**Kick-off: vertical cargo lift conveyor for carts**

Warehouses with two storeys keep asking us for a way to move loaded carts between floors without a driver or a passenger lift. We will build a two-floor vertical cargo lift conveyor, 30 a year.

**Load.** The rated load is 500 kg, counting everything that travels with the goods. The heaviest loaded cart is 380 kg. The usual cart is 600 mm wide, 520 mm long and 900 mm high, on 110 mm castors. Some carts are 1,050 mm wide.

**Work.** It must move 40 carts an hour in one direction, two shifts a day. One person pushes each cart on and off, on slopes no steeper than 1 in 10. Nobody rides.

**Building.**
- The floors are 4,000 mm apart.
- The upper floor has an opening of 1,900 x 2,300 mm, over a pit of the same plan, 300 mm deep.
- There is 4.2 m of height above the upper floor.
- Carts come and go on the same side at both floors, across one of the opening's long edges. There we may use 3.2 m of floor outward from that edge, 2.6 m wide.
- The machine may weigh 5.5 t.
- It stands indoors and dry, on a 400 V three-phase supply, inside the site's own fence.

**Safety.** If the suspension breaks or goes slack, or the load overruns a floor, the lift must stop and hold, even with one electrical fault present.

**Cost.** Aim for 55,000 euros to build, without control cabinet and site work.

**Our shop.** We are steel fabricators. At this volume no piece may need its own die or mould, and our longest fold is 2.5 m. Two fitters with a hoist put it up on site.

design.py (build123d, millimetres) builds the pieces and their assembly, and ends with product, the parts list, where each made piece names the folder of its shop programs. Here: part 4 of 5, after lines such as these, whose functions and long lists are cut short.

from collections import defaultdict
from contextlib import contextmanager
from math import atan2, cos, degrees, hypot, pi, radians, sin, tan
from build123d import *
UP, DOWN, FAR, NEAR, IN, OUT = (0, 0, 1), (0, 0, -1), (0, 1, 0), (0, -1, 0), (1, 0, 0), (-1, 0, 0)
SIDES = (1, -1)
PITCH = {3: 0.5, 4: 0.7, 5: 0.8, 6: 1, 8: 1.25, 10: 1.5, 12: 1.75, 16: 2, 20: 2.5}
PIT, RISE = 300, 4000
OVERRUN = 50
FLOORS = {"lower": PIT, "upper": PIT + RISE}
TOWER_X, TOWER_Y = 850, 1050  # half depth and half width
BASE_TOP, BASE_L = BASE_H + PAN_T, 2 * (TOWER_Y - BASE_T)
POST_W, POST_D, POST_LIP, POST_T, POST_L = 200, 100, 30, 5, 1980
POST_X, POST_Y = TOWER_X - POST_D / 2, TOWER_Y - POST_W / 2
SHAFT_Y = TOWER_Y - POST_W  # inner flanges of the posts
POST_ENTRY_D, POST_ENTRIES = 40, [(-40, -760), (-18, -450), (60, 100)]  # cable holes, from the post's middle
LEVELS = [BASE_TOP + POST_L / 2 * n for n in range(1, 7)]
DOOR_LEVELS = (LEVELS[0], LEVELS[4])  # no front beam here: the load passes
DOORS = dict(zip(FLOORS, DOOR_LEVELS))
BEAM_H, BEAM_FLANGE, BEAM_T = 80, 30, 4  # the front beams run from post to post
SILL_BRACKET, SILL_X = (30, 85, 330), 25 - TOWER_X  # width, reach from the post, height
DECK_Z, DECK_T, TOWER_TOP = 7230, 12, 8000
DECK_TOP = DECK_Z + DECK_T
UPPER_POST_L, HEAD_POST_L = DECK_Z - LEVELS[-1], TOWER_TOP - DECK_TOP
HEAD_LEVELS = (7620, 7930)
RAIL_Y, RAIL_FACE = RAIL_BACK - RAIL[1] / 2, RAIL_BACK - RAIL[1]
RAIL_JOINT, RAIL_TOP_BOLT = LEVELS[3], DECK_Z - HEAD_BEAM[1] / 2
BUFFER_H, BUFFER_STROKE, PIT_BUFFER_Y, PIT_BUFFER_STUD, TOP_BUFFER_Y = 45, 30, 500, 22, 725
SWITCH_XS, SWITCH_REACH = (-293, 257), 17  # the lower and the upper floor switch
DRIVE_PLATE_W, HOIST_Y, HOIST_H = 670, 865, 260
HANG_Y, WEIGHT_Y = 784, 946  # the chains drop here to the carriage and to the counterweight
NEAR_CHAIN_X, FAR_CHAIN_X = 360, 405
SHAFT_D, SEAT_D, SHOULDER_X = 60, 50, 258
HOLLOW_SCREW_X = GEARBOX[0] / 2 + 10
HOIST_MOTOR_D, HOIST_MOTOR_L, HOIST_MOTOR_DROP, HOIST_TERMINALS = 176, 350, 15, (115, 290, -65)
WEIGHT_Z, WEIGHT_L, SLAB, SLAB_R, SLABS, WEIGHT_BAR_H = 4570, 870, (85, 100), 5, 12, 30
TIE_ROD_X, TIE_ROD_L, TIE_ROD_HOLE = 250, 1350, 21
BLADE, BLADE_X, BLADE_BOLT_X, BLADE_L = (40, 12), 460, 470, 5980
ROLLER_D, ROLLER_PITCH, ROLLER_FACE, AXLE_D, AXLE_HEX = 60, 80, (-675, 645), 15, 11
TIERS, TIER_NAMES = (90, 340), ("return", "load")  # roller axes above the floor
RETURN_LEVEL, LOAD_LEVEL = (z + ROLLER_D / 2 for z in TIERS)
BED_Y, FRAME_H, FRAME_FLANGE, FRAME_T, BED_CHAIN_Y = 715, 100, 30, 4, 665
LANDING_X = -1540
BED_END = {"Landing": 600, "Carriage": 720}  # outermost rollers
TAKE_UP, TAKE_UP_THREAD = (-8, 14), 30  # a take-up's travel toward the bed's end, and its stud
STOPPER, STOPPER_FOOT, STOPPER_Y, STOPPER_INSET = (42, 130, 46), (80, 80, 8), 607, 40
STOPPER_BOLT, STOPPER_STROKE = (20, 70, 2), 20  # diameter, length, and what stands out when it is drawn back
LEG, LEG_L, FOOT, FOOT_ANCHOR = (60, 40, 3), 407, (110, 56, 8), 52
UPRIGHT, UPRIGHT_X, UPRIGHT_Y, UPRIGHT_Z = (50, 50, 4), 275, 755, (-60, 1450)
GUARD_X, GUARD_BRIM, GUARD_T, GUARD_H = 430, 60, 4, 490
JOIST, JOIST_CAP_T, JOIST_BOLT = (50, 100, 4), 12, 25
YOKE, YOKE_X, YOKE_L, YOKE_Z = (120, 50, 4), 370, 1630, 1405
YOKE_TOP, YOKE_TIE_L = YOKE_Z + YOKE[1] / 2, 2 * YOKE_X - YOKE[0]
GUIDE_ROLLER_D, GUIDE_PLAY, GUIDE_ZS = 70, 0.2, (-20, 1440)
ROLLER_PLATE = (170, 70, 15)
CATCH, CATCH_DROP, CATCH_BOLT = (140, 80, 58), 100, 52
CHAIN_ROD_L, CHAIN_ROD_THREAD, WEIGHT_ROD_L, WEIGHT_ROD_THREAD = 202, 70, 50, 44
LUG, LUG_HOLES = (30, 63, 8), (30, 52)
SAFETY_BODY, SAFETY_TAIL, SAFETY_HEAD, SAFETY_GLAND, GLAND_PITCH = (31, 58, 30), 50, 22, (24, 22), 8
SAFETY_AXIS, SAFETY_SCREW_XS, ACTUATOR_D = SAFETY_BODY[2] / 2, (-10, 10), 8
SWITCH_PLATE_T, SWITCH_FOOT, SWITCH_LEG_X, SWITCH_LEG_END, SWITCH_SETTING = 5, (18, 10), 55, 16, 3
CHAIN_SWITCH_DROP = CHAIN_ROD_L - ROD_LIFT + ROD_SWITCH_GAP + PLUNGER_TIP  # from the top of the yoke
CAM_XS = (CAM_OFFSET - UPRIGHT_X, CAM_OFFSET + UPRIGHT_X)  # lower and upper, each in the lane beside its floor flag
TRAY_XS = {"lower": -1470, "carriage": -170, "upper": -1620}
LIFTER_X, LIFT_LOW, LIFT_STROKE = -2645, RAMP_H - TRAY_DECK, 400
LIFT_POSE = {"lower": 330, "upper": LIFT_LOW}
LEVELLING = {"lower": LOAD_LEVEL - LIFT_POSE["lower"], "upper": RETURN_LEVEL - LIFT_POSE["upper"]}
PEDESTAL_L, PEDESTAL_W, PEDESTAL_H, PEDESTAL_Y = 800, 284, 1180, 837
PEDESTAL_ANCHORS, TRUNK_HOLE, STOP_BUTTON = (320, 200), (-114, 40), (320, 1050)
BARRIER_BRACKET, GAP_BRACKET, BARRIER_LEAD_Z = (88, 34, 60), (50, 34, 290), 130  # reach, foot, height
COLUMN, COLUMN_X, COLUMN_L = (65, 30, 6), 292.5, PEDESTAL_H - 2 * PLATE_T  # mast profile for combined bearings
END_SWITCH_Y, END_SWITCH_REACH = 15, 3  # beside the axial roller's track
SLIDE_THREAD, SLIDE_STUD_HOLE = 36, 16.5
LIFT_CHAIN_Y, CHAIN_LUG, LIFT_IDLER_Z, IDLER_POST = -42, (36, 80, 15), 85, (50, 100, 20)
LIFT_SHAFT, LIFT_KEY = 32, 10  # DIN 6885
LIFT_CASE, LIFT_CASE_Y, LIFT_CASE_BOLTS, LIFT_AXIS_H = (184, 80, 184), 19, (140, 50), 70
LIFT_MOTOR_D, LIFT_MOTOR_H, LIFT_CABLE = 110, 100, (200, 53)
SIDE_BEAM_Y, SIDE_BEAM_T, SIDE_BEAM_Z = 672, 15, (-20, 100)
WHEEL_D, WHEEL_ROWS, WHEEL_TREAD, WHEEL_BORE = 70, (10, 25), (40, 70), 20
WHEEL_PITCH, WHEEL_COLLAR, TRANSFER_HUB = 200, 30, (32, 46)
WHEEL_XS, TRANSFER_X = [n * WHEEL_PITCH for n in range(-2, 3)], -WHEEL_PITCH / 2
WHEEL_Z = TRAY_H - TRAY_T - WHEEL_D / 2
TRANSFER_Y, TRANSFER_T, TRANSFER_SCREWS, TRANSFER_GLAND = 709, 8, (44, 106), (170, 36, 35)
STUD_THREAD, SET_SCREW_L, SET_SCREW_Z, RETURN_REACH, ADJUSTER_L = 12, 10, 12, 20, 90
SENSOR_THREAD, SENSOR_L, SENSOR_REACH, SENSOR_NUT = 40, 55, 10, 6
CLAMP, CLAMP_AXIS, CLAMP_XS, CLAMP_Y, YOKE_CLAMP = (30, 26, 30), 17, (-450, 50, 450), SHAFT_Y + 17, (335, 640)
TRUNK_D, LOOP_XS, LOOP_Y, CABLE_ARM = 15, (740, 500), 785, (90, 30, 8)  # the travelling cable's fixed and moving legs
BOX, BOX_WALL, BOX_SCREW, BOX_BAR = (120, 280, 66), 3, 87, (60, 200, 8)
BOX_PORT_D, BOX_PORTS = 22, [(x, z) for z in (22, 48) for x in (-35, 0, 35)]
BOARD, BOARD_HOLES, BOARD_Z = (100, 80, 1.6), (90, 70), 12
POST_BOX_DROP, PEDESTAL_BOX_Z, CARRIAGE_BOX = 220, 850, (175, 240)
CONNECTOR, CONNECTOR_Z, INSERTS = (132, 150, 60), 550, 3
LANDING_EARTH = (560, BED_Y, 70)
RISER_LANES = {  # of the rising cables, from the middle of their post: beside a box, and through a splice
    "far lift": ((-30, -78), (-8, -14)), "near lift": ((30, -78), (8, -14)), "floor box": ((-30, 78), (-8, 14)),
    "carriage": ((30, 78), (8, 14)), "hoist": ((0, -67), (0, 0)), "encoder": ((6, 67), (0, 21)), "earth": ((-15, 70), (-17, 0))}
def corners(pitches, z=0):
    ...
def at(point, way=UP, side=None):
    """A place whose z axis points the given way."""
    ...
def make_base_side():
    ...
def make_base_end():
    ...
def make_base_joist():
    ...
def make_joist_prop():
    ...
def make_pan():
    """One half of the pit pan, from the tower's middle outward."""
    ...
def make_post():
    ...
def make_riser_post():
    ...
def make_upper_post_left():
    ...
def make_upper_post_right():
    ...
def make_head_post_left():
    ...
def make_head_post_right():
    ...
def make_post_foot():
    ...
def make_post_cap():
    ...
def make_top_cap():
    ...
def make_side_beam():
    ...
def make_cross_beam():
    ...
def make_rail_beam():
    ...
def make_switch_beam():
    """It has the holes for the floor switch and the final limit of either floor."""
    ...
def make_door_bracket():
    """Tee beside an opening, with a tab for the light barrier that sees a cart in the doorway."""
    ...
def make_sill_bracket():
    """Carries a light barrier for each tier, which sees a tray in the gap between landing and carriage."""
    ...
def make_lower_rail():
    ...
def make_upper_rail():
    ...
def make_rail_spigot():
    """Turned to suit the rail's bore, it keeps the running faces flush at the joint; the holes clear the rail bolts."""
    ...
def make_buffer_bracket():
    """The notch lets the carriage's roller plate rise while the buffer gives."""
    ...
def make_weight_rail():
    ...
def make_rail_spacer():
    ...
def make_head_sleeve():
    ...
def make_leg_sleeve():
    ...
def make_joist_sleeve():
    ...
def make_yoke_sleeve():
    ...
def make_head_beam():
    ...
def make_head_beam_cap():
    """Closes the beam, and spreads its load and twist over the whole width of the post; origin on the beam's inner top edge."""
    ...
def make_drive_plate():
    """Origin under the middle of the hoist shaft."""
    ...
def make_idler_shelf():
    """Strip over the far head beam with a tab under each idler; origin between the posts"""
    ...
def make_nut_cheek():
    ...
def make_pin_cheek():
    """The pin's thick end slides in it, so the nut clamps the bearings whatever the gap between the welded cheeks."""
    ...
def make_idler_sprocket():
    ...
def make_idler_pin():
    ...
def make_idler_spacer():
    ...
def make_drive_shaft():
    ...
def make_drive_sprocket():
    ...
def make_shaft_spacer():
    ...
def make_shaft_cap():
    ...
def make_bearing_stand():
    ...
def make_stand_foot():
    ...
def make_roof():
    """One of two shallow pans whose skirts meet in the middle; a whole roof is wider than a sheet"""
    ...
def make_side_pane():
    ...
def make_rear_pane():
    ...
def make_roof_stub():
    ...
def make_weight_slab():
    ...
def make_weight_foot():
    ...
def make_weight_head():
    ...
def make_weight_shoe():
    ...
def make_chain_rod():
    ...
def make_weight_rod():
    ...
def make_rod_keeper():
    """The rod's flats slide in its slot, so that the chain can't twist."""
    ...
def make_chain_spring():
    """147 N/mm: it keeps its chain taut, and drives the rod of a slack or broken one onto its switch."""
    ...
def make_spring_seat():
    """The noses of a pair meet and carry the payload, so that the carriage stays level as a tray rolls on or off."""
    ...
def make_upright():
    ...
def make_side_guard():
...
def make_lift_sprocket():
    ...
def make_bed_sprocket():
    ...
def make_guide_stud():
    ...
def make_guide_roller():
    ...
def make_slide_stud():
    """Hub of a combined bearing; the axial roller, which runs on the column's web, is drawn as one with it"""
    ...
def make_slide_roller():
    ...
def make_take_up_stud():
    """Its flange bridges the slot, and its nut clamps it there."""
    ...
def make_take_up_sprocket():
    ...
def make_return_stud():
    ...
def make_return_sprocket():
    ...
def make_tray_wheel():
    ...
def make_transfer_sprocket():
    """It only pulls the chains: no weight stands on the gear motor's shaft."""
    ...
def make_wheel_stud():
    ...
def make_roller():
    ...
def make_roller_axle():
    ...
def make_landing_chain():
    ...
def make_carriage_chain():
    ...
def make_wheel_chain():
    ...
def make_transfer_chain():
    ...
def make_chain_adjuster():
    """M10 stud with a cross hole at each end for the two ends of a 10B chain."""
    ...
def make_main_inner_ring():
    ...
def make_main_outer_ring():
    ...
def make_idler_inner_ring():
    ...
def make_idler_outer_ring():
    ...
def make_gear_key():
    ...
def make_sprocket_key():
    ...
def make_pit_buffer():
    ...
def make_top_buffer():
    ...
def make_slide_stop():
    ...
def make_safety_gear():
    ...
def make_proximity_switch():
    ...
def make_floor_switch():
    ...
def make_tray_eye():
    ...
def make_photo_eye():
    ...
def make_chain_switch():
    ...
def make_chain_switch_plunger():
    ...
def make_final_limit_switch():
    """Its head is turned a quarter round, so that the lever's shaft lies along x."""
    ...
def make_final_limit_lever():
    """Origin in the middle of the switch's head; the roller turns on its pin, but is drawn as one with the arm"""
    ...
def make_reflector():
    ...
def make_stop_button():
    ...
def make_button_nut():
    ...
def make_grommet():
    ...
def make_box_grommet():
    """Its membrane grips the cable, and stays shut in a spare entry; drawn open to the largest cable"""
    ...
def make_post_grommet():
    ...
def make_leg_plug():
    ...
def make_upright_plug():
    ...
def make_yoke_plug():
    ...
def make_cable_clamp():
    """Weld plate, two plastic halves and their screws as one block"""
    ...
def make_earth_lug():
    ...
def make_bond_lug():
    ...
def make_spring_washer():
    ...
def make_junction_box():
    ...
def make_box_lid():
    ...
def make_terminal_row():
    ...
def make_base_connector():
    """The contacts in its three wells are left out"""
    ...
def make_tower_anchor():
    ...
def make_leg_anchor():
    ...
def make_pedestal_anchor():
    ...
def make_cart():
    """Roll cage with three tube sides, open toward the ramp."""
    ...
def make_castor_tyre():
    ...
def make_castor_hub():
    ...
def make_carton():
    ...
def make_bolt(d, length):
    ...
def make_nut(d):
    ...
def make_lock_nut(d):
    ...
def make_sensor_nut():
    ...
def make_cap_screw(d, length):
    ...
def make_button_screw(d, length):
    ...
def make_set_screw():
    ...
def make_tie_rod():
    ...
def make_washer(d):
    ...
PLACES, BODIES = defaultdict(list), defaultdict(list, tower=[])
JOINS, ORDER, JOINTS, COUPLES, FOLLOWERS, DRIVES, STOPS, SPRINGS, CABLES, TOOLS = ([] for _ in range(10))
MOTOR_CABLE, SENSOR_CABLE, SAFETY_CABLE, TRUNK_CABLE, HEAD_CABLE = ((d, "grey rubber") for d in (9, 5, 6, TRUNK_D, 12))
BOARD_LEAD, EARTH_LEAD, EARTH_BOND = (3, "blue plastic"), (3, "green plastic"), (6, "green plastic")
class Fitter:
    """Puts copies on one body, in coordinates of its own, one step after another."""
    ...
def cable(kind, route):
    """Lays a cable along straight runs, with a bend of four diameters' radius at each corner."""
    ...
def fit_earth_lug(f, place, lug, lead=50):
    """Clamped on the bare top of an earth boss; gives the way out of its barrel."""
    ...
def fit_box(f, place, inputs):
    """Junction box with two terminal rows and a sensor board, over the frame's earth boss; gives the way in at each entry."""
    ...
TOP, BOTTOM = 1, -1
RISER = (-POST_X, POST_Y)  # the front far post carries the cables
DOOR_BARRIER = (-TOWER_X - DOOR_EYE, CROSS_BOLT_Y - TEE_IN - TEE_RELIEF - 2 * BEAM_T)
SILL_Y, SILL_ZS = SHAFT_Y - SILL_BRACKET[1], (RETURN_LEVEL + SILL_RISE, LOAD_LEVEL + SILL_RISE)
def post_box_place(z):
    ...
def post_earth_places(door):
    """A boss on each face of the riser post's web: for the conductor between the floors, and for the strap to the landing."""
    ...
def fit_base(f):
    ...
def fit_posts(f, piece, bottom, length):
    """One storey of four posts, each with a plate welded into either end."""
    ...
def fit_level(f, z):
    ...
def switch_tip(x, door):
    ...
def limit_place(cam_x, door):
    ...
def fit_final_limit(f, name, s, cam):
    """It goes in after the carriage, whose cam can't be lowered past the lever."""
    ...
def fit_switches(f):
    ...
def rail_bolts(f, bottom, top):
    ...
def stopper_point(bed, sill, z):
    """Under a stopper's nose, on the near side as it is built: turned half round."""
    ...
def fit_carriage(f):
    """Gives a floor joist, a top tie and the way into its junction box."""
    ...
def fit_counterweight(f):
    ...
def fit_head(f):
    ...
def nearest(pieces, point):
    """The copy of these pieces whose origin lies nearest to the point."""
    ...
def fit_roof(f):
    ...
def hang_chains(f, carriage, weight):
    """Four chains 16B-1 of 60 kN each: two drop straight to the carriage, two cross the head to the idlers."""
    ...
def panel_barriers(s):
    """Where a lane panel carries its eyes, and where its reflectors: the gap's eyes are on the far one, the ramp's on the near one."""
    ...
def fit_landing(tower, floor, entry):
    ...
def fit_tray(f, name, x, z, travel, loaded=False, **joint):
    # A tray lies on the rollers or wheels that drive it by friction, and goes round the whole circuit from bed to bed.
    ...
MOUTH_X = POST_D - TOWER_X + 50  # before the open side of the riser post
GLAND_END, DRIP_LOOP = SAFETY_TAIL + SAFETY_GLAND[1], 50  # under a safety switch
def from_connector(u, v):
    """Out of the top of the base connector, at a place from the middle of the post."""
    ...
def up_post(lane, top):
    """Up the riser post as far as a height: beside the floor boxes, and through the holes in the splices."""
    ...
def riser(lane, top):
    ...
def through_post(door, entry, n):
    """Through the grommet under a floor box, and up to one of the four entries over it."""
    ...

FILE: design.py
def wire_pedestal(f, slide, s, entry, floor):
    x, y, high = s * LIFT_CABLE[0], LIFT_CABLE[1], PEDESTAL_H - 60
    port_x = [COLUMN_X + BOX_BAR[2] + z for _, z in BOX_PORTS]
    cable(MOTOR_CABLE, f.via((x, y, PEDESTAL_H + 55), (x, y, high), (port_x[2], y, high)) + entry(TOP, 2, 50))
    x, y, z = TRANSFER_X + TRANSFER_GLAND[0], TRANSFER_Y + TRANSFER_GLAND[1] - PEDESTAL_Y, WHEEL_Z + TRANSFER_GLAND[2]
    cable(MOTOR_CABLE, slide.via((x, y, z), (x, y, 330), (x + 120, y, 330), (x + 120, y, 160), (port_x[3], y, 160))
          + f.via((port_x[3], y, 600)) + entry(BOTTOM, 3, 40))
    for n, z in zip((4, 1), end_switch_heights()):
        x, y = COLUMN_X - COLUMN[2] - END_SWITCH_REACH + SENSOR_L, END_SWITCH_Y
        cable(SENSOR_CABLE, f.via((x, y, z), (x + 34 + 3 * n, y, z), (x + 34 + 3 * n, y, 600)) + entry(BOTTOM, n, 40))
    if s < 0:
        x, z = STOP_BUTTON
        cable(SENSOR_CABLE, f.via((x, 45 - PEDESTAL_W / 2, z), (x, BOX_PORTS[0][0], z)) + entry(TOP, 0, 20))
    plugs = [point + (0, SENSOR_L - SENSOR_REACH, 0) for point in panel_barriers(s)[0]]
    (x, y, low), z = link(f, *plugs[::-1]) if s > 0 else plugs[0], BARRIER_LEAD_Z
    cable(SENSOR_CABLE, f.via((x, y, low), (x, y + 35, low), (x, y + 35, z), (x, TRUNK_HOLE[0], z),
                              (port_x[0], TRUNK_HOLE[0], z), (port_x[0], BOX_PORTS[0][0], z)) + entry(BOTTOM, 0))
    (y, z), floor_z = TRUNK_HOLE, TRUNK_D / 2 + 0.5
    back = [(port_x[5], BOX_PORTS[5][0], 400), (port_x[5], 70, 300), (port_x[5], 70, z), (-port_x[2], 70, z)]
    inside = f.via(*(back if s < 0 else [(port_x[5], BOX_PORTS[5][0], z)]), (s * port_x[2], y, z))
    x, y, lane = 515 + 15 * s, s * (PEDESTAL_Y + y), POST_Y + POST_ENTRIES[0][0] - 8 * s
    down = [(430, y, z), (x, y + 60, z - 10)] if s > 0 else [(415, y, z), (x, y, floor_z)]
    outside = Fitter(Pos(LIFTER_X, 0, FLOORS[floor])).via(*down, (x, lane, floor_z), (-TOWER_X - LIFTER_X - 250, lane, floor_z))
    x, z = RISER[0] + 4 - 8 * s, DOORS[floor] + POST_ENTRIES[0][1]
    if floor == "lower":
        home = Fitter().via((x, lane, CONNECTOR_Z - CONNECTOR[1] / 2))
    else:
        home = riser("far lift" if s > 0 else "near lift", LEVELS[3] + 60)[::-1]
    cable(TRUNK_CABLE, entry(BOTTOM, 5)[::-1] + inside + outside + Fitter().via((-TOWER_X - 60, lane, z), (x, lane, z)) + home)


def link(f, first, second, way=FAR):
    """One tier's sensor or stopper joins the other's at a Y-plug, on cores of its own; gives that plug."""
    bow = Vector(way) * 32
    cable(SENSOR_CABLE, f.via(first, first + bow, second + bow, second))
    return second


def link_stoppers(f, bed, sill, z):
    """Gives the way from their Y-plug down to a height."""
    low, high = ((stopper_point(bed, sill, tier) + (0, STOPPER[1], STOPPER[2] / 2)).rotate(Axis.Z, 180) for tier in TIERS)
    plug = link(f, high, low, NEAR)
    return plug, plug - (0, 32, 0), Vector(plug.X, plug.Y - 32, z)


def wire_landing(f, door, entry, motors, eyes):
    lane, end = BED_Y + 130, BED_END["Landing"]  # the lane lies behind the motors
    for motor, n in zip(motors, (4, 3)):
        x, z = motor.X - 55, motor.Z
        cable(MOTOR_CABLE, f.via(motor, (x, motor.Y, z), (x, lane, z), (end - 100, lane, z)) + through_post(door, entry, n))
    eye, stoppers = link(f, *eyes[::-1], NEAR), link_stoppers(f, "Landing", 1, 3)
    x, y = eye.X + FOOT_ANCHOR + 10, eye.Y - 50  # round the leg's foot
    for n, way in ((1, (eye, (eye.X, y, eye.Z), (eye.X, y, 3), (x, y, 3), (x, lane + 15, 3), (end + 10, lane + 15, 3))),
                   (0, (*stoppers, (stoppers[0].X, lane, 3), (end + 35, lane, 3)))):
        way_in = through_post(door, entry, n)
        cable(SENSOR_CABLE, f.via(*way, (*way[-1][:2], way_in[0][1].Z - f.frame.position.Z)) + way_in)
    post = fit_earth_lug(Fitter(), post_earth_places(door)[1], "Bond lug", 80)
    rise = [(end + 75, lane, z) for z in (LANDING_EARTH[2], post[1][1].Z - f.frame.position.Z)]
    cable(EARTH_BOND, fit_earth_lug(f, at(LANDING_EARTH, FAR), "Bond lug", 115) + f.via(*rise) + post[::-1])


def from_chain_switch(i, j, hole):
    """Out of the outer or the inner hole of its gland, and up beside its plate to the underside of the yoke."""
    x = i * ((FAR_CHAIN_X if j > 0 else NEAR_CHAIN_X) + hole * GLAND_PITCH / 2)
    y, z = j * (HANG_Y - SWITCH_LEG_X - LUG[0] / 2 - 8), YOKE_TOP - CHAIN_SWITCH_DROP - GLAND_END
    return [(x, j * HANG_Y, z), (x, j * HANG_Y, z - DRIP_LOOP), (x, y, z - DRIP_LOOP), (x, y, YOKE_TOP - YOKE[1] - 4)]


def wire_carriage(f, entry, motors, eyes):
    lane = UPRIGHT_Y + 12  # the lane lies between the guard and the rail
    port_x = [CARRIAGE_BOX[0] - x for x, _ in BOX_PORTS]
    port_y = [UPRIGHT_Y + BOX_BAR[2] + z for _, z in BOX_PORTS]

    def along_guard(z, n):
        return f.via((-322, port_y[5], z), (-220, port_y[5], z), (-150, lane, z), (50, lane, z), (port_x[n], port_y[n], z)) + entry(BOTTOM, n)[1:]

    for motor, x, z, n in zip(motors, (-386, -370), (35, 50), (4, 5)):
        cable(MOTOR_CABLE, f.via(motor, (x, motor.Y, motor.Z), (x, motor.Y, z)) + along_guard(z, n))
    stoppers, joist, brim = link_stoppers(f, "Carriage", -1, 25), -UPRIGHT_X - JOIST[0] / 2 - 3, -GUARD_X - 20
    cable(SENSOR_CABLE, f.via(*stoppers, (stoppers[0].X, 15 - BED_Y, 25), (joist, 15 - BED_Y, 25), (joist, BED_Y - 15, 25), (brim, BED_Y - 15, 25),
                              (brim, lane, 25), (brim, port_y[5], 65)) + along_guard(65, 2))
    eye = link(f, *eyes[::-1], NEAR)
    cable(SENSOR_CABLE, f.via(eye, eye - (0, 32, 0), (eye.X, eye.Y - 32, 25), (eye.X, 15 - BED_Y, 25), (-joist, 15 - BED_Y, 25),
                              (-joist, BED_Y - 15, 25), (-brim, BED_Y - 15, 25), (-brim, lane, 25), (-brim, port_y[3], 65),
                              (port_x[3], port_y[3], 65)) + entry(BOTTOM, 3)[1:])
    # One loop of two cores, a channel each, runs from the box through all four chain switches and back
    for n, i in ((0, 1), (2, -1)):
        home, far = from_chain_switch(i, 1, -1), from_chain_switch(i, 1, 1)
        x, y, z = far[-1]
        cable(SAFETY_CABLE, f.via(*home, (port_x[n], y, z), (port_x[n], port_y[n], z)) + entry(TOP, n))
        cable(SAFETY_CABLE, f.via(*far, (x, -y, z), *from_chain_switch(i, -1, 1)[::-1]))
    cable(SAFETY_CABLE, f.via(*from_chain_switch(1, -1, -1), *from_chain_switch(-1, -1, -1)[::-1]))
    y, z = UPRIGHT_Y + ROLLER_PLATE[2] + 25, GUIDE_ZS[1] - CATCH_DROP
    cable(SENSOR_CABLE, f.via((CATCH[0] / 2, port_y[5], z), (port_x[5], port_y[5], z)) + entry(TOP, 5))
    under, inside = YOKE_Z - YOKE[1] / 2 - 3, UPRIGHT_Y - 120
    cable(SENSOR_CABLE, f.via(*[(-x, s * v, w) for s in SIDES for x, v, w in
                                [(CATCH[0] / 2, y, z), (200, y, z), (200, inside, under), (YOKE_X, inside, under)][::s]]))


def wire_tower(f, carriage, entries, carriage_entry):
    for x, cam_x, floor, z, entry in zip(SWITCH_XS, CAM_XS, FLOORS.values(), DOOR_LEVELS, entries.values()):
        level_in, limit_in = (entry(TOP, n, POST_BOX_DROP - BOX[1] / 2) for n in (3, 4))
        cable(SENSOR_CABLE, f.via(switch_tip(x, z) + (0, SENSOR_L, 0), (x, level_in[0][1].Y, z)) + level_in)
        gland, y = (limit_place(cam_x, z) * Pos(0, -GLAND_END, SAFETY_AXIS)).position, limit_in[0][1].Y
        cable(SAFETY_CABLE, f.via(gland, gland - (0, 0, DRIP_LOOP), (gland.X, y, gland.Z - DRIP_LOOP), (gland.X, y, z)) + limit_in)
        # The two sill barriers and the doorway's lie in series
        sill = link(f, *(Vector(SILL_X, SILL_Y - SENSOR_REACH + SENSOR_L, floor + height) for height in SILL_ZS))
        x, y, high = DOOR_BARRIER[0], DOOR_BARRIER[1] - SENSOR_REACH + SENSOR_L, z + POST_ENTRIES[2][1]
        cable(SENSOR_CABLE, f.via(sill, sill + (0, 32, 0), (x, sill.Y + 32, sill.Z), (x, y + 32, sill.Z + 100), (x, y + 32, z), (x, y, z)))
        hole, way_in = POST_Y + POST_ENTRIES[2][0], entry(TOP, 5, POST_BOX_DROP - BOX[1] / 2 + POST_ENTRIES[2][1])
        cable(SENSOR_CABLE, f.via((x, y, z), (x, hole, z), (x, hole, high), (25 - TOWER_X, hole, high)) + way_in)
    lower, upper = (entry(BOTTOM, 2) for entry in entries.values())
    cable(TRUNK_CABLE, from_connector(lower[0][1].X - RISER[0], BOX_PORTS[2][0]) + lower)
    cable(TRUNK_CABLE, riser("floor box", LEVELS[3] + 350) + upper)
    lower, upper = (fit_earth_lug(f, post_earth_places(door)[0], "Bond lug", 28) for door in DOOR_LEVELS)
    rise = up_post("earth", LEVELS[3] + 130)
    cable(EARTH_BOND, lower + f.via((rise[0][1].X, rise[0][1].Y, lower[1][1].Z)) + rise + upper[::-1])
    # Travelling cable: both legs hang plumb in the free lane between the carriage and the far beams.
    (fixed, moving), z, top = LOOP_XS, LEVELS[3] + BEAM_H / 2 + CLAMP_AXIS, YOKE_TOP + CLAMP_AXIS
    x, y, out = CARRIAGE_BOX[0], YOKE_CLAMP[1], POST_Y + RISER_LANES["carriage"][1][1]
    centre, spoke = Vector((fixed + moving) / 2, LOOP_Y, YOKE_Z - 200), Vector((fixed - moving) / 2 / cos(pi / 8), 0)
    loop = [centre + spoke.rotate(Axis.Y, 22.5 + 45 * n) for n in range(4)]
    cable(TRUNK_CABLE, riser("carriage", z - 300)
          + f.via((MOUTH_X + 40, out, z - 300), (MOUTH_X + 40, out, z), (CLAMP_XS[0] - 90, CLAMP_Y, z), (fixed - 120, CLAMP_Y, z),
                  (fixed, LOOP_Y, z), (fixed, LOOP_Y, z - 130))
          + carriage.via(*loop, (moving, LOOP_Y, top + 70), (moving, y, top), (x, y, top), (x, LOOP_Y, top)) + carriage_entry(TOP, 1))
    # Hoist motor with brake, and its encoder on a lead of its own
    gland = Vector(HOIST_TERMINALS) + (0, -HOIST_Y, DECK_TOP + HOIST_H)
    for kind, name, s in ((HEAD_CABLE, "hoist", 1), (SENSOR_CABLE, "encoder", -1)):
        y, z, lane = POST_Y + RISER_LANES[name][1][1], HEAD_LEVELS[0] + 15 * s, gland.Y + 30 * s
        cable(kind, riser(name, z) + f.via(
            (MOUTH_X, y, z), (MOUTH_X, SHAFT_Y - 60, z), (12 - TOWER_X, SHAFT_Y - 60, z), (12 - TOWER_X, lane, z),
            (MOUTH_X - 30, lane, z), (MOUTH_X - 30, lane, DECK_TOP + 7), (gland.X, lane, DECK_TOP + 7), (gland.X, lane, gland.Z)))


def erect():
    f = Fitter()
    buffers = fit_base(f)
    for z in (BASE_TOP, LEVELS[1], LEVELS[3]):
        fit_posts(f, "Post", z, POST_L)
    fit_posts(f, "Upper post", LEVELS[-1], UPPER_POST_L)
    for z in LEVELS:
        fit_level(f, z)
    fit_switches(f)
    socket = f.moved(post_box_place(CONNECTOR_Z) * Pos(0, 0, BOX_BAR[2]))
    socket.put("Base connector")
    socket.screw("Screw M5x10", [(0, s * BOX_SCREW, BOX_WALL) for s in SIDES])
    entries = {floor: fit_box(f, post_box_place(door - POST_BOX_DROP), 5) for floor, door in DOORS.items()}
    for s in SIDES:
        with f.side(s).aside("lower rail", NEAR) as g:
            g.put("Rail spigot", at((0, RAIL_Y, RAIL_JOINT), UP, FAR), weld=g.put("Lower rail", Pos(0, RAIL_Y, BASE_TOP)))
        rail_bolts(f.side(s), BASE_TOP, RAIL_JOINT)
    carriage = f.moved(Pos(0, 0, FLOORS["lower"]), "carriage")
    f.joint("hoist", "slide", (0, 0, FLOORS["lower"]), UP, "carriage", range=[-OVERRUN, RISE + OVERRUN])
    with carriage.aside("carriage", travel=DECK_Z) as g:
        joist, tie, carriage_entry = fit_carriage(g)
    for s, (floor, door), x in zip((-1, 1), DOORS.items(), CAM_XS):
        fit_final_limit(f.moved(limit_place(x, door)), f"{floor} final limit", s, nearest(["Limit cam"], Vector(x, 0)))
    stop_z = FLOORS["upper"] + YOKE_TOP + OVERRUN + BUFFER_H
    for s in SIDES[::-1]:
        with f.side(s).aside("upper rail") as g:
            g.put("Buffer bracket", Pos(0, RAIL_FACE, stop_z) * Rot(0, 0, 180), NEAR, weld=g.put("Upper rail", Pos(0, RAIL_Y, RAIL_JOINT)))
            top_buffer, = g.screw("Top buffer", [(0, TOP_BUFFER_Y, stop_z)], DOWN)
        rail_bolts(f.side(s), RAIL_JOINT, DECK_Z)
    STOPS.extend([{"joint": "hoist", "at": -OVERRUN, "between": [joist, buffers[-1]]},
                  {"joint": "hoist", "at": RISE + OVERRUN, "between": [tie, top_buffer]}])
    TOOLS.append({"on": joist, "at": [0, 0, FLOORS["lower"] + LOAD_LEVEL], "payload_kg": 500})
    spacers = [(s * BLADE_BOLT_X, -SHAFT_Y, z) for s in SIDES for z in LEVELS]
    f.screw("Rail spacer", spacers, NEAR, 40)
    f.put("Weight rail", [at((s * BLADE_X, -WEIGHT_Y, BASE_TOP), UP, (s, 0, 0)) for s in SIDES], travel=DECK_Z)
    f.screw("Bolt M8x110", [(x, y + BEAM_T, z) for x, y, z in spacers], FAR, 115)
    with f.moved(Pos(0, -WEIGHT_Y, WEIGHT_Z), "counterweight").aside("counterweight", travel=DECK_Z - WEIGHT_Z) as weight:
        fit_counterweight(weight)
    f.joint("counterweight", "slide", (0, -WEIGHT_Y, WEIGHT_Z), UP, range=[-RISE - OVERRUN, OVERRUN])
    fit_head(f)
    hang_chains(f, carriage, weight)
    fit_roof(f)
    fit_tray(f, "carriage empty tray", TRAY_XS["carriage"], FLOORS["lower"] + RETURN_LEVEL, (OUT, 1200), loose=True, range=[TRAY_XS["lower"], 0])
    for floor in FLOORS:
        fit_landing(f, floor, entries[floor])
    wire_tower(f, carriage, entries, carriage_entry)
    fit_tray(f, "upper empty tray", TRAY_XS["upper"], FLOORS["upper"] + RETURN_LEVEL, (OUT, 1100), range=[0, -TRAY_XS["upper"]],
             comes_out=True, lifts_off=True, after={"hoist": RISE, "upper return stopper": -STOPPER_STROKE})
    fit_tray(carriage, "loaded tray", TRAY_XS["lower"], LOAD_LEVEL, (UP, 300), True, loose=True, range=[0, -TRAY_XS["lower"]])
    for (floor, z), ahead in zip(FLOORS.items(), ("loaded tray", "upper empty tray")):
        fit_tray(f.moved(body=f"{floor} platform"), f"{floor} platform tray", LIFTER_X, z + LIFT_POSE[floor], (UP, PEDESTAL_H), floor == "lower",
                 range=[0, LANDING_X - LIFTER_X], comes_out=True, lifts_off=True, after={f"{floor} platform": LEVELLING[floor], ahead: -TRAY_XS[floor]})


def copies(name, piece):
    return [place * piece for place in PLACES[name]]


# ======== Parts list

STEEL, S355, SHEET, C45 = "mild steel S235", "structural steel S355", "steel DC01", "steel C45"
GREY, LIGHT, DARK, WHITE = "#bfbfbf paint", "#d6d6d6 paint", "#55585a paint", "#f2f2f2 paint"
BLUE, GREEN, PALE, ORANGE = "#c0eef2 paint", "#c9d3aa paint", "#dcdfd0 paint", "#f9ae55 paint"
ZINC, BLACK, BRIGHT = "zinc steel", "blackened steel", "steel"

MADE = {
    (STEEL, "#7c7c7c paint"): ["Base side", "Base end", "Base joist", "Joist prop"],
    (STEEL, GREY): ["Pan", "Post", "Riser post", "Upper post left", "Upper post right", "Head post left", "Head post right", "Post foot", "Post cap",
                    "Top cap", "Rail beam", "Switch beam", "Sill bracket", "Box bar", "Earth boss", "Cable arm", "Pedestal foot",
                    "Column lug", "Idler post"],
    (STEEL, LIGHT): ["Side beam", "Cross beam", "Door bracket", "Drive plate", "Head beam", "Roof stub", "Upright",
                     "Floor flag", "Carriage joist", "Joist cap", "Landing lower frame", "Landing upper frame", "Carriage lower frame",
                     "Carriage upper frame", "Landing guide", "Carriage guide", "Guide arm", "Motor flat", "Take up flat", "Sensor lug",
                     "Leg", "Short leg", "Leg foot", "Bed tie", "Upper floor plate", "Slide tie", "Chain lug", "Transfer plate",
                     "Weight rail", "Rail spacer", "Head sleeve", "Leg sleeve", "Joist sleeve", "Yoke sleeve", "End stop",
                     "Eye lug", "Stopper seat", "Floor stop", "Head beam cap", "Limit cam"],
    (STEEL, WHITE): ["Idler shelf", "Nut cheek", "Pin cheek", "Bearing stand", "Stand foot", "Shaft cap", "Lower floor plate"],
    (STEEL, BLUE): ["Weight slab", "Weight foot", "Weight head", "Yoke", "Yoke tie", "Rod keeper", "Upper roller plate"],
    (STEEL, GREEN): ["Side guard", "Lower roller plate"],
    (STEEL, ORANGE): ["Tray deck", "Tray sole", "Tray rib", "Wheel stop", "Threshold", "Tray stop"],
    (STEEL, "#ccdad0 paint"): ["Ramp", "Ramp rib", "Ramp toe"],
    (STEEL, "#e6fce4 paint"): ["Pedestal lid"],
    (STEEL, BRIGHT): ["Lower rail", "Upper rail", "Rail spigot", "Buffer bracket", "Landing chain track", "Carriage chain track"],
    (STEEL, PALE): ["Barrier bracket", "Gap bracket"],
    (S355, GREY): ["Column"],
    (S355, LIGHT): ["Platform beam", "Platform tie", "Slide cheek"],
    (SHEET, PALE): ["Pedestal cover", "Far lane panel", "Near lane panel"],
    (SHEET, LIGHT): ["Roof"],
    (SHEET, WHITE): ["Side pane", "Rear pane"],
    (SHEET, DARK): ["Sprocket hood"],
    (C45, BRIGHT): ["Drive shaft", "Drive sprocket", "Idler sprocket", "Idler pin"],
    (C45, ZINC): ["Chain rod", "Weight rod", "Spring seat"],
    (STEEL, ZINC): ["Idler spacer", "Shaft spacer", "Switch plate"],
    ("spring steel", BLUE): ["Chain spring"],
    ("acetal (POM)", "white plastic"): ["Weight shoe", "Slide pad"],
    ("FR4", "green plastic"): ["Sensor board"],
}


def thread(d, start, end, male=True, pitch=None):
    return {"male": male, "d": d, "pitch": pitch or PITCH[d], "from": list(start), "to": list(end)}


def tapped(d, depth, points, way):
    return [thread(d, point, Vector(point) + Vector(way) * depth, False) for point in points]


def stud_thread(d, pitch=None):
    return [thread(d, (0, 0, 0), (0, 0, -STUD_THREAD), pitch=pitch)]


def bought(name, finish, material=C45, **more):
    return {"bought": name, "finish": finish, "material": material, **more}


HOIST_UNIT = "helical-bevel gear motor 400 V 3 kW, 24.5:1, hollow shaft 60, brake 40 Nm, encoder 1024, IP55"
LIFT_UNIT = "hypoid gear motor 400 V 750 W, 80:1, with brake and encoder"
BED_UNIT = "right-angle gear motor 400 V 400 W, 27:1, with brake"
TRANSFER_UNIT = "right-angle gear motor 400 V 90 W, 30:1, with brake"
ROLLER_UNIT = "conveyor roller 60 x 1320 on sealed bearings, sprocket 08B z15, spring-loaded hexagon axle 11"
GUIDE_UNIT = "polyurethane guide roller 70 x 30 on sealed bearings, eccentric stud M12"
SLIDE_UNIT = "combined bearing 52.5 for a 65 mast profile, adjustable axial roller, stud M16"
TAKE_UP_UNIT = "idler sprocket 08B z15 on a sealed bearing, flanged stud M12 x 30"
RETURN_UNIT = "idler sprocket 10B z20 on a sealed bearing, eccentric take-up stud M16"
WHEEL_UNIT = "stub conveyor roller 70 x 30 on sealed bearings, double sprocket 06B z15, stud M16"
STOPPER_UNIT = "solenoid pallet stopper for 600 kg at 10 m/min, stroke 20, shut by its spring, 24 V 20 W, with position switch"
CHAIN_SWITCH_UNIT = ("safety limit switch EN 50047 B, plunger with spring return, two positive-opening NC contacts to IEC 60947-5-1 annex K, "
                     "24 V 3 A, opens at 1.5, forced open at 3 by 20 N, stroke 6, with gland for two cables")
FINAL_LIMIT_UNIT = ("safety limit switch EN 50047 A, roller lever with spring return, two positive-opening NC contacts to IEC 60947-5-1 annex K, "
                    "24 V 3 A, opens at 25 deg, forced open at 45, swing 75, with gland")
BOX_UNIT = "junction box 120 x 280 x 70 IP54 with terminal rows and screw-on lid"
CART_UNIT = "roll cage cart 600 x 520"
SENSOR = {"threads": [thread(12, (0, 0, 0), (0, 0, SENSOR_THREAD), pitch=1)], "grams": 30}

BOUGHT = {
    "Hoist gearmotor": bought(HOIST_UNIT, LIGHT, "cast iron", grams=105000),
    "Hoist output": bought(HOIST_UNIT, BRIGHT, threads=tapped(6, 12, [(0, SHAFT_D / 2, HOLLOW_SCREW_X)], FAR)),
    "Lift gearmotor": bought(LIFT_UNIT, DARK, "aluminium A380", grams=19000,
                             threads=tapped(10, 20, corners(LIFT_CASE_BOLTS), UP) + tapped(6, 18, hood_threads(), DOWN)),
    "Lift output": bought(LIFT_UNIT, BRIGHT),
    "Bed gearmotor": bought(BED_UNIT, LIGHT, "aluminium A380", grams=12000),
    "Bed output": bought(BED_UNIT, BRIGHT),
    "Transfer gearmotor": bought(TRANSFER_UNIT, DARK, "aluminium A380", grams=4200),
    "Transfer output": bought(TRANSFER_UNIT, BRIGHT),
    "Stopper": bought(STOPPER_UNIT, GREY, "aluminium A380", grams=1200),
    "Stopper bolt": bought(STOPPER_UNIT, BRIGHT),
    "Drive mount": bought("half of a two-part rubber mount 40 x 10 with steel washer and sleeve for M12", "black rubber", "rubber NR", grams=45),
    "Lift sprocket": bought("sprocket 10B z20, bore 32 with keyway", BLACK, threads=tapped(6, 16, [(-LIFT_SHAFT / 2, 0, -SET_SCREW_Z)], OUT)),
    "Bed sprocket": bought("sprocket 08B z15, bore 20 with keyway", BLACK, threads=tapped(6, 10, [(-10, 0, -SET_SCREW_Z)], OUT)),
    "Transfer sprocket": bought("sprocket 06B z15 for two single chains, bore 20", BLACK,
                                threads=tapped(6, 8, [(-WHEEL_BORE / 2, 0, sum(TRANSFER_HUB) / 2)], OUT)),
    "Roller": bought(ROLLER_UNIT, "#9c9c9c paint", STEEL),
    "Roller axle": bought(ROLLER_UNIT, ZINC, STEEL),
    "Guide roller": bought(GUIDE_UNIT, "#9fcfd2 plastic", "PA6", grams=350),
    "Guide stud": bought(GUIDE_UNIT, ZINC, threads=stud_thread(12)),
    "Slide roller": bought(SLIDE_UNIT, BRIGHT, "bearing steel 100Cr6"),
    "Slide stud": bought(SLIDE_UNIT, BLACK, threads=[thread(16, (0, 0, 0), (0, 0, -SLIDE_THREAD))]),
    "Take up sprocket": bought(TAKE_UP_UNIT, BLACK),
    "Take up stud": bought(TAKE_UP_UNIT, ZINC, threads=[thread(12, (0, 0, 0), (0, 0, -TAKE_UP_THREAD))]),
    "Return sprocket": bought(RETURN_UNIT, BLACK),
    "Return stud": bought(RETURN_UNIT, ZINC, threads=[thread(16, (0, 0, 0), (0, 0, -IDLER_POST[2]))]),
    "Tray wheel": bought(WHEEL_UNIT, BLACK),
    "Wheel stud": bought(WHEEL_UNIT, ZINC, threads=[thread(16, (0, 0, 0), (0, 0, -SIDE_BEAM_T))]),
    "Landing chain": bought("roller chain ISO 606 08B-1, 218 links with connecting link", BLACK),
    "Carriage chain": bought("roller chain ISO 606 08B-1, 256 links with connecting link", BLACK),
    "Wheel chain": bought("roller chain ISO 606 06B-1, 57 links with cranked link and connecting link", BLACK),
    "Transfer chain": bought("roller chain ISO 606 06B-1, 36 links with connecting link", BLACK),
    "Chain adjuster": bought("chain adjuster M10 for 10B-1", ZINC, threads=[thread(10, (0, 0, 32), (0, 0, -32))]),
    "Main inner ring": bought("sealed spherical roller bearing SB 22210 2RS C3, 50 x 90 x 23", BRIGHT, "bearing steel 100Cr6"),
    "Main outer ring": bought("sealed spherical roller bearing SB 22210 2RS C3, 50 x 90 x 23", BRIGHT, "bearing steel 100Cr6"),
    "Idler inner ring": {"bought": "BEARING 6205"},
    "Idler outer ring": {"bought": "BEARING 6205"},
    "Gear key": bought("parallel key DIN 6885 A 18 x 11 x 160", BRIGHT),
    "Sprocket key": bought("parallel key DIN 6885 A 14 x 9 x 80", BRIGHT),
    "Pit buffer": bought("polyurethane buffer 80 x 45, steel stud M10", "black rubber", "TPU",
                         threads=[thread(10, (0, 0, 0), (0, 0, -PIT_BUFFER_STUD))]),
    "Top buffer": bought("polyurethane buffer 50 x 45, steel stud M10", "black rubber", "TPU", threads=stud_thread(10)),
    "Slide stop": bought("rubber stop 30 x 20, steel stud M8", "black rubber", "rubber NR", threads=stud_thread(8)),
    "Safety gear": bought("progressive safety gear for a drawn and oiled 60 rail, 10 kN, held open by its coil, 24 V 8 W, "
                          "with overspeed sensor and stop contact", BLUE),
    "Proximity switch": bought("inductive proximity switch M12, flush, range 4, 24 V PNP, with plug", "nickel", "brass C360", **SENSOR),
    "Floor switch": bought("inductive proximity switch M12, range 8, 24 V PNP, with plug", "nickel", "brass C360", **SENSOR),
    "Chain switch": bought(CHAIN_SWITCH_UNIT, GREY, "zinc", grams=180),
    "Chain switch plunger": bought(CHAIN_SWITCH_UNIT, BRIGHT),
    "Final limit switch": bought(FINAL_LIMIT_UNIT, GREY, "zinc", grams=200),
    "Final limit lever": bought(FINAL_LIMIT_UNIT, ZINC),
    "Tray eye": bought("diffuse photoelectric sensor M12, range 150, 24 V PNP, with plug", "nickel", "brass C360", **SENSOR),
    "Photo eye": bought("retro-reflective photoelectric sensor M12, 24 V PNP, with plug", "nickel", "brass C360", **SENSOR),
    "Reflector": bought("reflector 30, stud M12 x 1", "white plastic", "acrylic", threads=stud_thread(12, 1)),
    "Stop button": bought("emergency stop button D22, 24 V, two NC contacts", "#c0281e plastic", "PA6",
                          threads=[thread(22, (0, 0, 0), (0, 0, -45), pitch=1.5)]),

    "Button nut": bought("ring nut M22 x 1.5", "black plastic", "PA6", threads=[thread(22, (0, 0, 0), (0, 0, 6), False, 1.5)]),
    "Grommet": bought("grommet for a 20 hole", "black rubber", "rubber EPDM"),
    "Box grommet": bought("membrane grommet for a 22 hole, cables 5 to 17", "black rubber", "rubber EPDM"),
    "Post grommet": bought("grommet for a 40 hole", "grey rubber", "rubber EPDM"),
    "Leg plug": bought("ribbed plug for a tube 60 x 40 x 3", "#d6d6d6 plastic", "LDPE", grams=12),
    "Upright plug": bought("ribbed plug for a tube 50 x 50 x 4", "#d6d6d6 plastic", "LDPE", grams=12),
    "Yoke plug": bought("ribbed plug for a tube 120 x 50 x 4", "#c0eef2 plastic", "LDPE", grams=30),
    "Cable clamp": bought("clamp DIN 3015-1 for a 15 cable, on a weld plate", GREY, STEEL, grams=60),
    "Earth lug": bought("crimp ring terminal M6, 2.5 mm2", "tin", "copper"),
    "Bond lug": bought("crimp ring terminal M6, 10 mm2", "tin", "copper"),
    "Spring washer": bought("spring washer DIN 137 B 6, pressed flat", ZINC, "spring steel"),
    "Junction box": bought(BOX_UNIT, "light grey plastic", "PC V0", threads=tapped(3, 8, corners(BOARD_HOLES, BOARD_Z), DOWN)),
    "Box lid": bought(BOX_UNIT, "light grey plastic", "PC V0"),
    "Terminal row": bought(BOX_UNIT, "grey plastic", "PA6 V0"),
    "Base connector": bought("heavy-duty connector, three inserts of 64 contacts 500 V 16 A, in one surface housing",
                             GREY, "aluminium A380", grams=2000),
    "Tower anchor": bought("chemical anchor M20 with nut", ZINC),
    "Leg anchor": bought("wedge anchor M12 x 100 with nut", ZINC),
    "Pedestal anchor": bought("wedge anchor M12 x 120 with nut", ZINC),
    "Cart": bought(CART_UNIT, "#b5121b paint", STEEL, grams=22000, prop=True),
    "Castor tyre": bought(CART_UNIT, "black rubber", "rubber NR", prop=True),
    "Castor hub": bought(CART_UNIT, "white plastic", "PP", prop=True),
    "Carton": bought("carton of goods", "#bd9a80 paint", "card", grams=5000, prop=True),
    "Tie rod": {"bought": f"ROD M20x{TIE_ROD_L}"},
    "Sensor nut": {"bought": "ISO4035 M12x1", "finish": "nickel"},
    "Set screw": {"bought": f"ISO4026 M6x{SET_SCREW_L}"},
}
STANDARDS = {"Bolt": "ISO4017", "Nut": "ISO4032", "Lock nut": "ISO7040", "Screw": "ISO4762", "Button screw": "ISO7380", "Washer": "ISO7089"}


def parts_list():
    pieces = {name: {"folder": name.lower().replace(" ", "_"), "material": material, "finish": finish}
              for (material, finish), names in MADE.items() for name in names} | BOUGHT
    for name in PLACES:
        kind, _, size = name.rpartition(" ")
        if name not in pieces:
            pieces[name] = {"bought": f"{STANDARDS[kind]} {size}", "finish": ZINC}
    pieces["Weight rod"]["threads"] = [thread(16, (0, 0, WEIGHT_ROD_THREAD - WEIGHT_ROD_L), (0, 0, -WEIGHT_ROD_L))]
    pieces["Weight head"]["threads"] = tapped(16, WEIGHT_BAR_H, [(s * x, 0, 0) for s in SIDES for x in (NEAR_CHAIN_X, FAR_CHAIN_X)], UP)
    return pieces


def show():
    """A cart goes up while the next one moves on, and the empty trays come back; each tier runs by itself."""
    across, advance, pose = -TRAY_XS["lower"], LANDING_X - LIFTER_X, defaultdict(int)

    def onward(seconds, ways):
        for joint, way in ways.items():
            pose[joint] += way
        return {"move": {joint: pose[joint] for joint in ways}, "seconds": seconds, "steady": True}

    def convey(floor, tier, tray, way):
        return {tray: way} | {f"{station} {tier} conveyor": degrees(2 * way / ROLLER_D) for station in (floor, "carriage")}

    def exchange(floor, leaving, entering):
        transfer = {f"{floor} platform tray": advance} | {f"{floor} {side} transfer": degrees(2 * advance / WHEEL_D) for side in ("far", "near")}
        return [onward(0.9, convey(floor, *leaving, -across)), onward(0.25, convey(floor, *entering, across - advance)),
                onward(0.75, convey(floor, *entering, advance) | transfer)]

    def stoppers(floor, way):
        return onward(0.2, {f"{station} {tier} stopper": way for station in (floor, "carriage") for tier in TIER_NAMES})

    return [
        {"move": {"lower platform": LIFT_LOW - LIFT_POSE["lower"], "upper platform": LOAD_LEVEL - LIFT_POSE["upper"]}, "seconds": 0.6},
        {"move": {f"{floor} platform": LEVELLING[floor] for floor in FLOORS}, "seconds": 0.6},
        *exchange("lower", ("return", "carriage empty tray"), ("load", "loaded tray")),
        stoppers("lower", STOPPER_STROKE),
        {"move": {"hoist": RISE}, "seconds": 2},
        stoppers("upper", -STOPPER_STROKE),
        *exchange("upper", ("load", "loaded tray"), ("return", "upper empty tray")),
    ]


if __name__ == "__main__":
    erect()
    assembly = Compound(children=[
        *copies("Base side", make_base_side()),  # Base side
        *copies("Base end", make_base_end()),  # Base end
        *copies("Post cap", make_post_cap()),  # Post cap
        *copies("Base joist", make_base_joist()),  # Base joist
        *copies("Joist prop", make_joist_prop()),  # Joist prop
        *copies("Tower anchor", make_tower_anchor()),  # Tower anchor
        *copies("Pan", make_pan()),  # Pan
        *copies("Pit buffer", make_pit_buffer()),  # Pit buffer
        *copies("Post", make_post()),  # Post
        *copies("Post foot", make_post_foot()),  # Post foot
        *copies("Sill bracket", make_sill_bracket()),  # Sill bracket
        *copies("Bolt M16x45", make_bolt(16, 45)),  # Bolt M16x45
        *copies("Riser post", make_riser_post()),  # Riser post
        *copies("Box bar", make_box_bar()),  # Box bar
        *copies("Earth boss", make_earth_boss()),  # Earth boss
        *copies("Bolt M16x35", make_bolt(16, 35)),  # Bolt M16x35
        *copies("Upper post right", make_upper_post_right()),  # Upper post right
        *copies("Upper post left", make_upper_post_left()),  # Upper post left
        *copies("Side beam", make_side_beam()),  # Side beam
        *copies("Bolt M16x30", make_bolt(16, 30)),  # Bolt M16x30
        *copies("Nut M16", make_nut(16)),  # Nut M16
        *copies("Switch beam", make_switch_beam()),  # Switch beam
        *copies("Rail beam", make_rail_beam()),  # Rail beam
        *copies("Door bracket", make_door_bracket()),  # Door bracket
        *copies("Cross beam", make_cross_beam()),  # Cross beam
        *copies("Cable clamp", make_cable_clamp()),  # Cable clamp
        *copies("Cable arm", make_cable_arm()),  # Cable arm
        *copies("Floor switch", make_floor_switch()),  # Floor switch
        *copies("Sensor nut", make_sensor_nut()),  # Sensor nut
        *copies("Photo eye", make_photo_eye()),  # Photo eye
        *copies("Reflector", make_reflector()),  # Reflector
        *copies("Post grommet", make_post_grommet()),  # Post grommet
        *copies("Base connector", make_base_connector()),  # Base connector
        *copies("Screw M5x10", make_cap_screw(5, 10)),  # Screw M5x10
        *copies("Junction box", make_junction_box()),  # Junction box
        *copies("Earth lug", make_earth_lug()),  # Earth lug
        *copies("Bond lug", make_bond_lug()),  # Bond lug
        *copies("Spring washer", make_spring_washer()),  # Spring washer
        *copies("Screw M6x12", make_cap_screw(6, 12)),  # Screw M6x12
        *copies("Box grommet", make_box_grommet()),  # Box grommet
        *copies("Sensor board", make_sensor_board()),  # Sensor board
        *copies("Screw M3x8", make_cap_screw(3, 8)),  # Screw M3x8
        *copies("Terminal row", make_terminal_row()),  # Terminal row
        *copies("Box lid", make_box_lid()),  # Box lid
        *copies("Lower rail", make_lower_rail()),  # Lower rail
        *copies("Rail spigot", make_rail_spigot()),  # Rail spigot
        *copies("Washer M8", make_washer(8)),  # Washer M8
        *copies("Bolt M8x16", make_bolt(8, 16)),  # Bolt M8x16
        *copies("Carriage lower frame", make_carriage_lower_frame()),  # Carriage lower frame
        *copies("Guide arm", make_guide_arm()),  # Guide arm
        *copies("Carriage guide", make_carriage_guide()),  # Carriage guide
        *copies("End stop", make_end_stop()),  # End stop
        *copies("Eye lug", make_eye_lug()),  # Eye lug
        *copies("Stopper seat", make_stopper_seat()),  # Stopper seat
        *copies("Stopper", make_stopper()),  # Stopper
        *copies("Stopper bolt", make_stopper_bolt()),  # Stopper bolt
        *copies("Screw M8x25", make_cap_screw(8, 25)),  # Screw M8x25
        *copies("Sensor lug", make_sensor_lug()),  # Sensor lug
        *copies("Carriage upper frame", make_carriage_upper_frame()),  # Carriage upper frame
        *copies("Motor flat", make_motor_flat()),  # Motor flat
        *copies("Take up flat", make_take_up_flat()),  # Take up flat
        *copies("Side guard", make_side_guard()),  # Side guard
        *copies("Upright", make_upright()),  # Upright
        *copies("Upright plug", make_upright_plug()),  # Upright plug
        *copies("Joist sleeve", make_joist_sleeve()),  # Joist sleeve
        *copies("Yoke sleeve", make_yoke_sleeve()),  # Yoke sleeve
        *copies("Lower roller plate", make_lower_roller_plate()),  # Lower roller plate
        *copies("Floor flag", make_floor_flag()),  # Floor flag
        *copies("Slide stop", make_slide_stop()),  # Slide stop
        *copies("Carriage chain track", make_carriage_chain_track()),  # Carriage chain track
        *copies("Screw M5x35", make_cap_screw(5, 35)),  # Screw M5x35
        *copies("Bed gearmotor", make_bed_gearmotor()),  # Bed gearmotor
        *copies("Bed output", make_bed_output()),  # Bed output
        *copies("Bed sprocket", make_bed_sprocket()),  # Bed sprocket
        *copies("Set screw", make_set_screw()),  # Set screw
        *copies("Take up stud", make_take_up_stud()),  # Take up stud
        *copies("Take up sprocket", make_take_up_sprocket()),  # Take up sprocket
        *copies("Washer M12", make_washer(12)),  # Washer M12
        *copies("Roller axle", make_roller_axle()),  # Roller axle
        *copies("Roller", make_roller()),  # Roller
        *copies("Carriage chain", make_carriage_chain()),  # Carriage chain
        *copies("Tray eye", make_tray_eye()),  # Tray eye
        *copies("Carriage joist", make_carriage_joist()),  # Carriage joist
        *copies("Joist cap", make_joist_cap()),  # Joist cap
        *copies("Yoke tie", make_yoke_tie()),  # Yoke tie
        *copies("Yoke", make_yoke()),  # Yoke
        *copies("Yoke plug", make_yoke_plug()),  # Yoke plug
        *copies("Rod keeper", make_rod_keeper()),  # Rod keeper
        *copies("Upper roller plate", make_upper_roller_plate()),  # Upper roller plate
        *copies("Bolt M12x70", make_bolt(12, 70)),  # Bolt M12x70
        *copies("Bolt M16x130", make_bolt(16, 130)),  # Bolt M16x130
        *copies("Lock nut M16", make_lock_nut(16)),  # Lock nut M16
        *copies("Slide pad", make_slide_pad()),  # Slide pad
        *copies("Washer M6", make_washer(6)),  # Washer M6
        *copies("Screw M6x16", make_cap_screw(6, 16)),  # Screw M6x16
        *copies("Guide stud", make_guide_stud()),  # Guide stud
        *copies("Guide roller", make_guide_roller()),  # Guide roller
        *copies("Safety gear", make_safety_gear()),  # Safety gear
        *copies("Bolt M10x70", make_bolt(10, 70)),  # Bolt M10x70
        *copies("Chain rod", make_chain_rod()),  # Chain rod
        *copies("Spring seat", make_spring_seat()),  # Spring seat
        *copies("Chain spring", make_chain_spring()),  # Chain spring
        *copies("Proximity switch", make_proximity_switch()),  # Proximity switch
        *copies("Switch plate", make_switch_plate()),  # Switch plate
        *copies("Chain switch", make_chain_switch()),  # Chain switch
        *copies("Chain switch plunger", make_chain_switch_plunger()),  # Chain switch plunger
        *copies("Screw M4x35", make_cap_screw(4, 35)),  # Screw M4x35
        *copies("Limit cam", make_limit_cam()),  # Limit cam
        *copies("Final limit switch", make_final_limit_switch()),  # Final limit switch
        *copies("Final limit lever", make_final_limit_lever()),  # Final limit lever
        *copies("Screw M6x20", make_cap_screw(6, 20)),  # Screw M6x20
        *copies("Upper rail", make_upper_rail()),  # Upper rail
        *copies("Buffer bracket", make_buffer_bracket()),  # Buffer bracket
        *copies("Top buffer", make_top_buffer()),  # Top buffer
        *copies("Rail spacer", make_rail_spacer()),  # Rail spacer
        *copies("Weight rail", make_weight_rail()),  # Weight rail
        *copies("Bolt M8x110", make_bolt(8, 110)),  # Bolt M8x110
        *copies("Weight foot", make_weight_foot()),  # Weight foot
        *copies("Tie rod", make_tie_rod()),  # Tie rod
        *copies("Nut M20", make_nut(20)),  # Nut M20
        *copies("Weight slab", make_weight_slab()),  # Weight slab
        *copies("Weight head", make_weight_head()),  # Weight head
        *copies("Weight shoe", make_weight_shoe()),  # Weight shoe
        *copies("Screw M6x30", make_cap_screw(6, 30)),  # Screw M6x30
        *copies("Weight rod", make_weight_rod()),  # Weight rod
        *copies("Head beam", make_head_beam()),  # Head beam
        *copies("Head sleeve", make_head_sleeve()),  # Head sleeve
        *copies("Head beam cap", make_head_beam_cap()),  # Head beam cap
        *copies("Drive plate", make_drive_plate()),  # Drive plate
        *copies("Idler shelf", make_idler_shelf()),  # Idler shelf
        *copies("Nut cheek", make_nut_cheek()),  # Nut cheek
        *copies("Pin cheek", make_pin_cheek()),  # Pin cheek
        *copies("Bolt M8x70", make_bolt(8, 70)),  # Bolt M8x70
        *copies("Head post right", make_head_post_right()),  # Head post right
        *copies("Top cap", make_top_cap()),  # Top cap
        *copies("Head post left", make_head_post_left()),  # Head post left
        *copies("Drive mount", make_drive_mount()),  # Drive mount
        *copies("Drive shaft", make_drive_shaft()),  # Drive shaft
        *copies("Gear key", make_gear_key()),  # Gear key
        *copies("Hoist gearmotor", make_hoist_gearmotor()),  # Hoist gearmotor
        *copies("Hoist output", make_hoist_output()),  # Hoist output
        *copies("Main outer ring", make_main_outer_ring()),  # Main outer ring
        *copies("Main inner ring", make_main_inner_ring()),  # Main inner ring
        *copies("Bearing stand", make_bearing_stand()),  # Bearing stand
        *copies("Stand foot", make_stand_foot()),  # Stand foot
        *copies("Shaft spacer", make_shaft_spacer()),  # Shaft spacer
        *copies("Sprocket key", make_sprocket_key()),  # Sprocket key
        *copies("Drive sprocket", make_drive_sprocket()),  # Drive sprocket
        *copies("Shaft cap", make_shaft_cap()),  # Shaft cap
        *copies("Bolt M16x40", make_bolt(16, 40)),  # Bolt M16x40
        *copies("Bolt M12x90", make_bolt(12, 90)),  # Bolt M12x90
        *copies("Lock nut M12", make_lock_nut(12)),  # Lock nut M12
        *copies("Bolt M16x60", make_bolt(16, 60)),  # Bolt M16x60
        *copies("Idler sprocket", make_idler_sprocket()),  # Idler sprocket
        *copies("Idler spacer", make_idler_spacer()),  # Idler spacer
        *copies("Idler inner ring", make_idler_inner_ring()),  # Idler inner ring
        *copies("Idler outer ring", make_idler_outer_ring()),  # Idler outer ring
        *copies("Idler pin", make_idler_pin()),  # Idler pin
        *copies("Washer M20", make_washer(20)),  # Washer M20
        *copies("Lock nut M20", make_lock_nut(20)),  # Lock nut M20
        *copies("Roof stub", make_roof_stub()),  # Roof stub
        *copies("Roof", make_roof()),  # Roof
        *copies("Button screw M6x16", make_button_screw(6, 16)),  # Button screw M6x16
        *copies("Lock nut M6", make_lock_nut(6)),  # Lock nut M6
        *copies("Side pane", make_side_pane()),  # Side pane
        *copies("Rear pane", make_rear_pane()),  # Rear pane
        *copies("Tray deck", make_tray_deck()),  # Tray deck
        *copies("Wheel stop", make_wheel_stop()),  # Wheel stop
        *copies("Threshold", make_threshold()),  # Threshold
        *copies("Tray rib", make_tray_rib()),  # Tray rib
        *copies("Tray sole", make_tray_sole()),  # Tray sole
        *copies("Lower floor plate", make_lower_floor_plate()),  # Lower floor plate
        *copies("Ramp rib", make_ramp_rib()),  # Ramp rib
        *copies("Ramp", make_ramp()),  # Ramp
        *copies("Ramp toe", make_ramp_toe()),  # Ramp toe
        *copies("Floor stop", make_floor_stop()),  # Floor stop
        *copies("Pedestal foot", make_pedestal_foot()),  # Pedestal foot
        *copies("Column", make_column()),  # Column
        *copies("Column lug", make_column_lug()),  # Column lug
        *copies("Idler post", make_idler_post()),  # Idler post
        *copies("Pedestal anchor", make_pedestal_anchor()),  # Pedestal anchor
        *copies("Return stud", make_return_stud()),  # Return stud
        *copies("Return sprocket", make_return_sprocket()),  # Return sprocket
        *copies("Platform tie", make_platform_tie()),  # Platform tie
        *copies("Platform beam", make_platform_beam()),  # Platform beam
        *copies("Slide cheek", make_slide_cheek()),  # Slide cheek
        *copies("Tray stop", make_tray_stop()),  # Tray stop
        *copies("Transfer plate", make_transfer_plate()),  # Transfer plate
        *copies("Slide tie", make_slide_tie()),  # Slide tie
        *copies("Chain lug", make_chain_lug()),  # Chain lug
        *copies("Chain adjuster", make_chain_adjuster()),  # Chain adjuster
        *copies("Nut M10", make_nut(10)),  # Nut M10
        *copies("Slide stud", make_slide_stud()),  # Slide stud
        *copies("Slide roller", make_slide_roller()),  # Slide roller
        *copies("Transfer gearmotor", make_transfer_gearmotor()),  # Transfer gearmotor
        *copies("Transfer output", make_transfer_output()),  # Transfer output
        *copies("Transfer sprocket", make_transfer_sprocket()),  # Transfer sprocket
        *copies("Transfer chain", make_transfer_chain()),  # Transfer chain
        *copies("Wheel stud", make_wheel_stud()),  # Wheel stud
        *copies("Tray wheel", make_tray_wheel()),  # Tray wheel
        *copies("Wheel chain", make_wheel_chain()),  # Wheel chain
        *copies("Far lane panel", make_far_lane_panel()),  # Far lane panel
        *copies("Barrier bracket", make_barrier_bracket()),  # Barrier bracket
        *copies("Gap bracket", make_gap_bracket()),  # Gap bracket
        *copies("Grommet", make_grommet()),  # Grommet
        *copies("Pedestal lid", make_pedestal_lid()),  # Pedestal lid
        *copies("Lift gearmotor", make_lift_gearmotor()),  # Lift gearmotor
        *copies("Lift output", make_lift_output()),  # Lift output
        *copies("Bolt M10x30", make_bolt(10, 30)),  # Bolt M10x30
        *copies("Lift sprocket", make_lift_sprocket()),  # Lift sprocket
        *copies("Sprocket hood", make_sprocket_hood()),  # Sprocket hood
        *copies("Button screw M10x25", make_button_screw(10, 25)),  # Button screw M10x25
        *copies("Pedestal cover", make_pedestal_cover()),  # Pedestal cover
        *copies("Near lane panel", make_near_lane_panel()),  # Near lane panel
        *copies("Stop button", make_stop_button()),  # Stop button
        *copies("Button nut", make_button_nut()),  # Button nut
        *copies("Landing lower frame", make_landing_lower_frame()),  # Landing lower frame
        *copies("Landing guide", make_landing_guide()),  # Landing guide
        *copies("Landing upper frame", make_landing_upper_frame()),  # Landing upper frame
        *copies("Leg", make_leg()),  # Leg
        *copies("Short leg", make_short_leg()),  # Short leg
        *copies("Leg foot", make_leg_foot()),  # Leg foot
        *copies("Leg sleeve", make_leg_sleeve()),  # Leg sleeve
        *copies("Leg plug", make_leg_plug()),  # Leg plug
        *copies("Landing chain track", make_landing_chain_track()),  # Landing chain track
        *copies("Landing chain", make_landing_chain()),  # Landing chain
        *copies("Bed tie", make_bed_tie()),  # Bed tie
        *copies("Bolt M10x55", make_bolt(10, 55)),  # Bolt M10x55
        *copies("Leg anchor", make_leg_anchor()),  # Leg anchor
        *copies("Upper floor plate", make_upper_floor_plate()),  # Upper floor plate
        *copies("Cart", make_cart()),  # Cart
        *copies("Castor tyre", make_castor_tyre()),  # Castor tyre
        *copies("Castor hub", make_castor_hub()),  # Castor hub
        *copies("Carton", make_carton()),  # Carton
    ])

    product = {
        "name": "Vertical cargo lift conveyor",
        "yearly": 30,
        "pieces": parts_list(),
        "bodies": dict(BODIES),
        # Set screws, studs and the screws in shafts and motors go in with threadlocker, and covers are earthed
        # through serrated heads on bare patches; neither is listed
        "joins": JOINS,
        "joints": JOINTS,
        "stops": STOPS,
        "springs": SPRINGS,
        "followers": FOLLOWERS,
        "couples": COUPLES,
        "drives": DRIVES,  # a platform's two motors run in step by their encoders; through the welded ties either can hold it alone
        "tools": TOOLS,
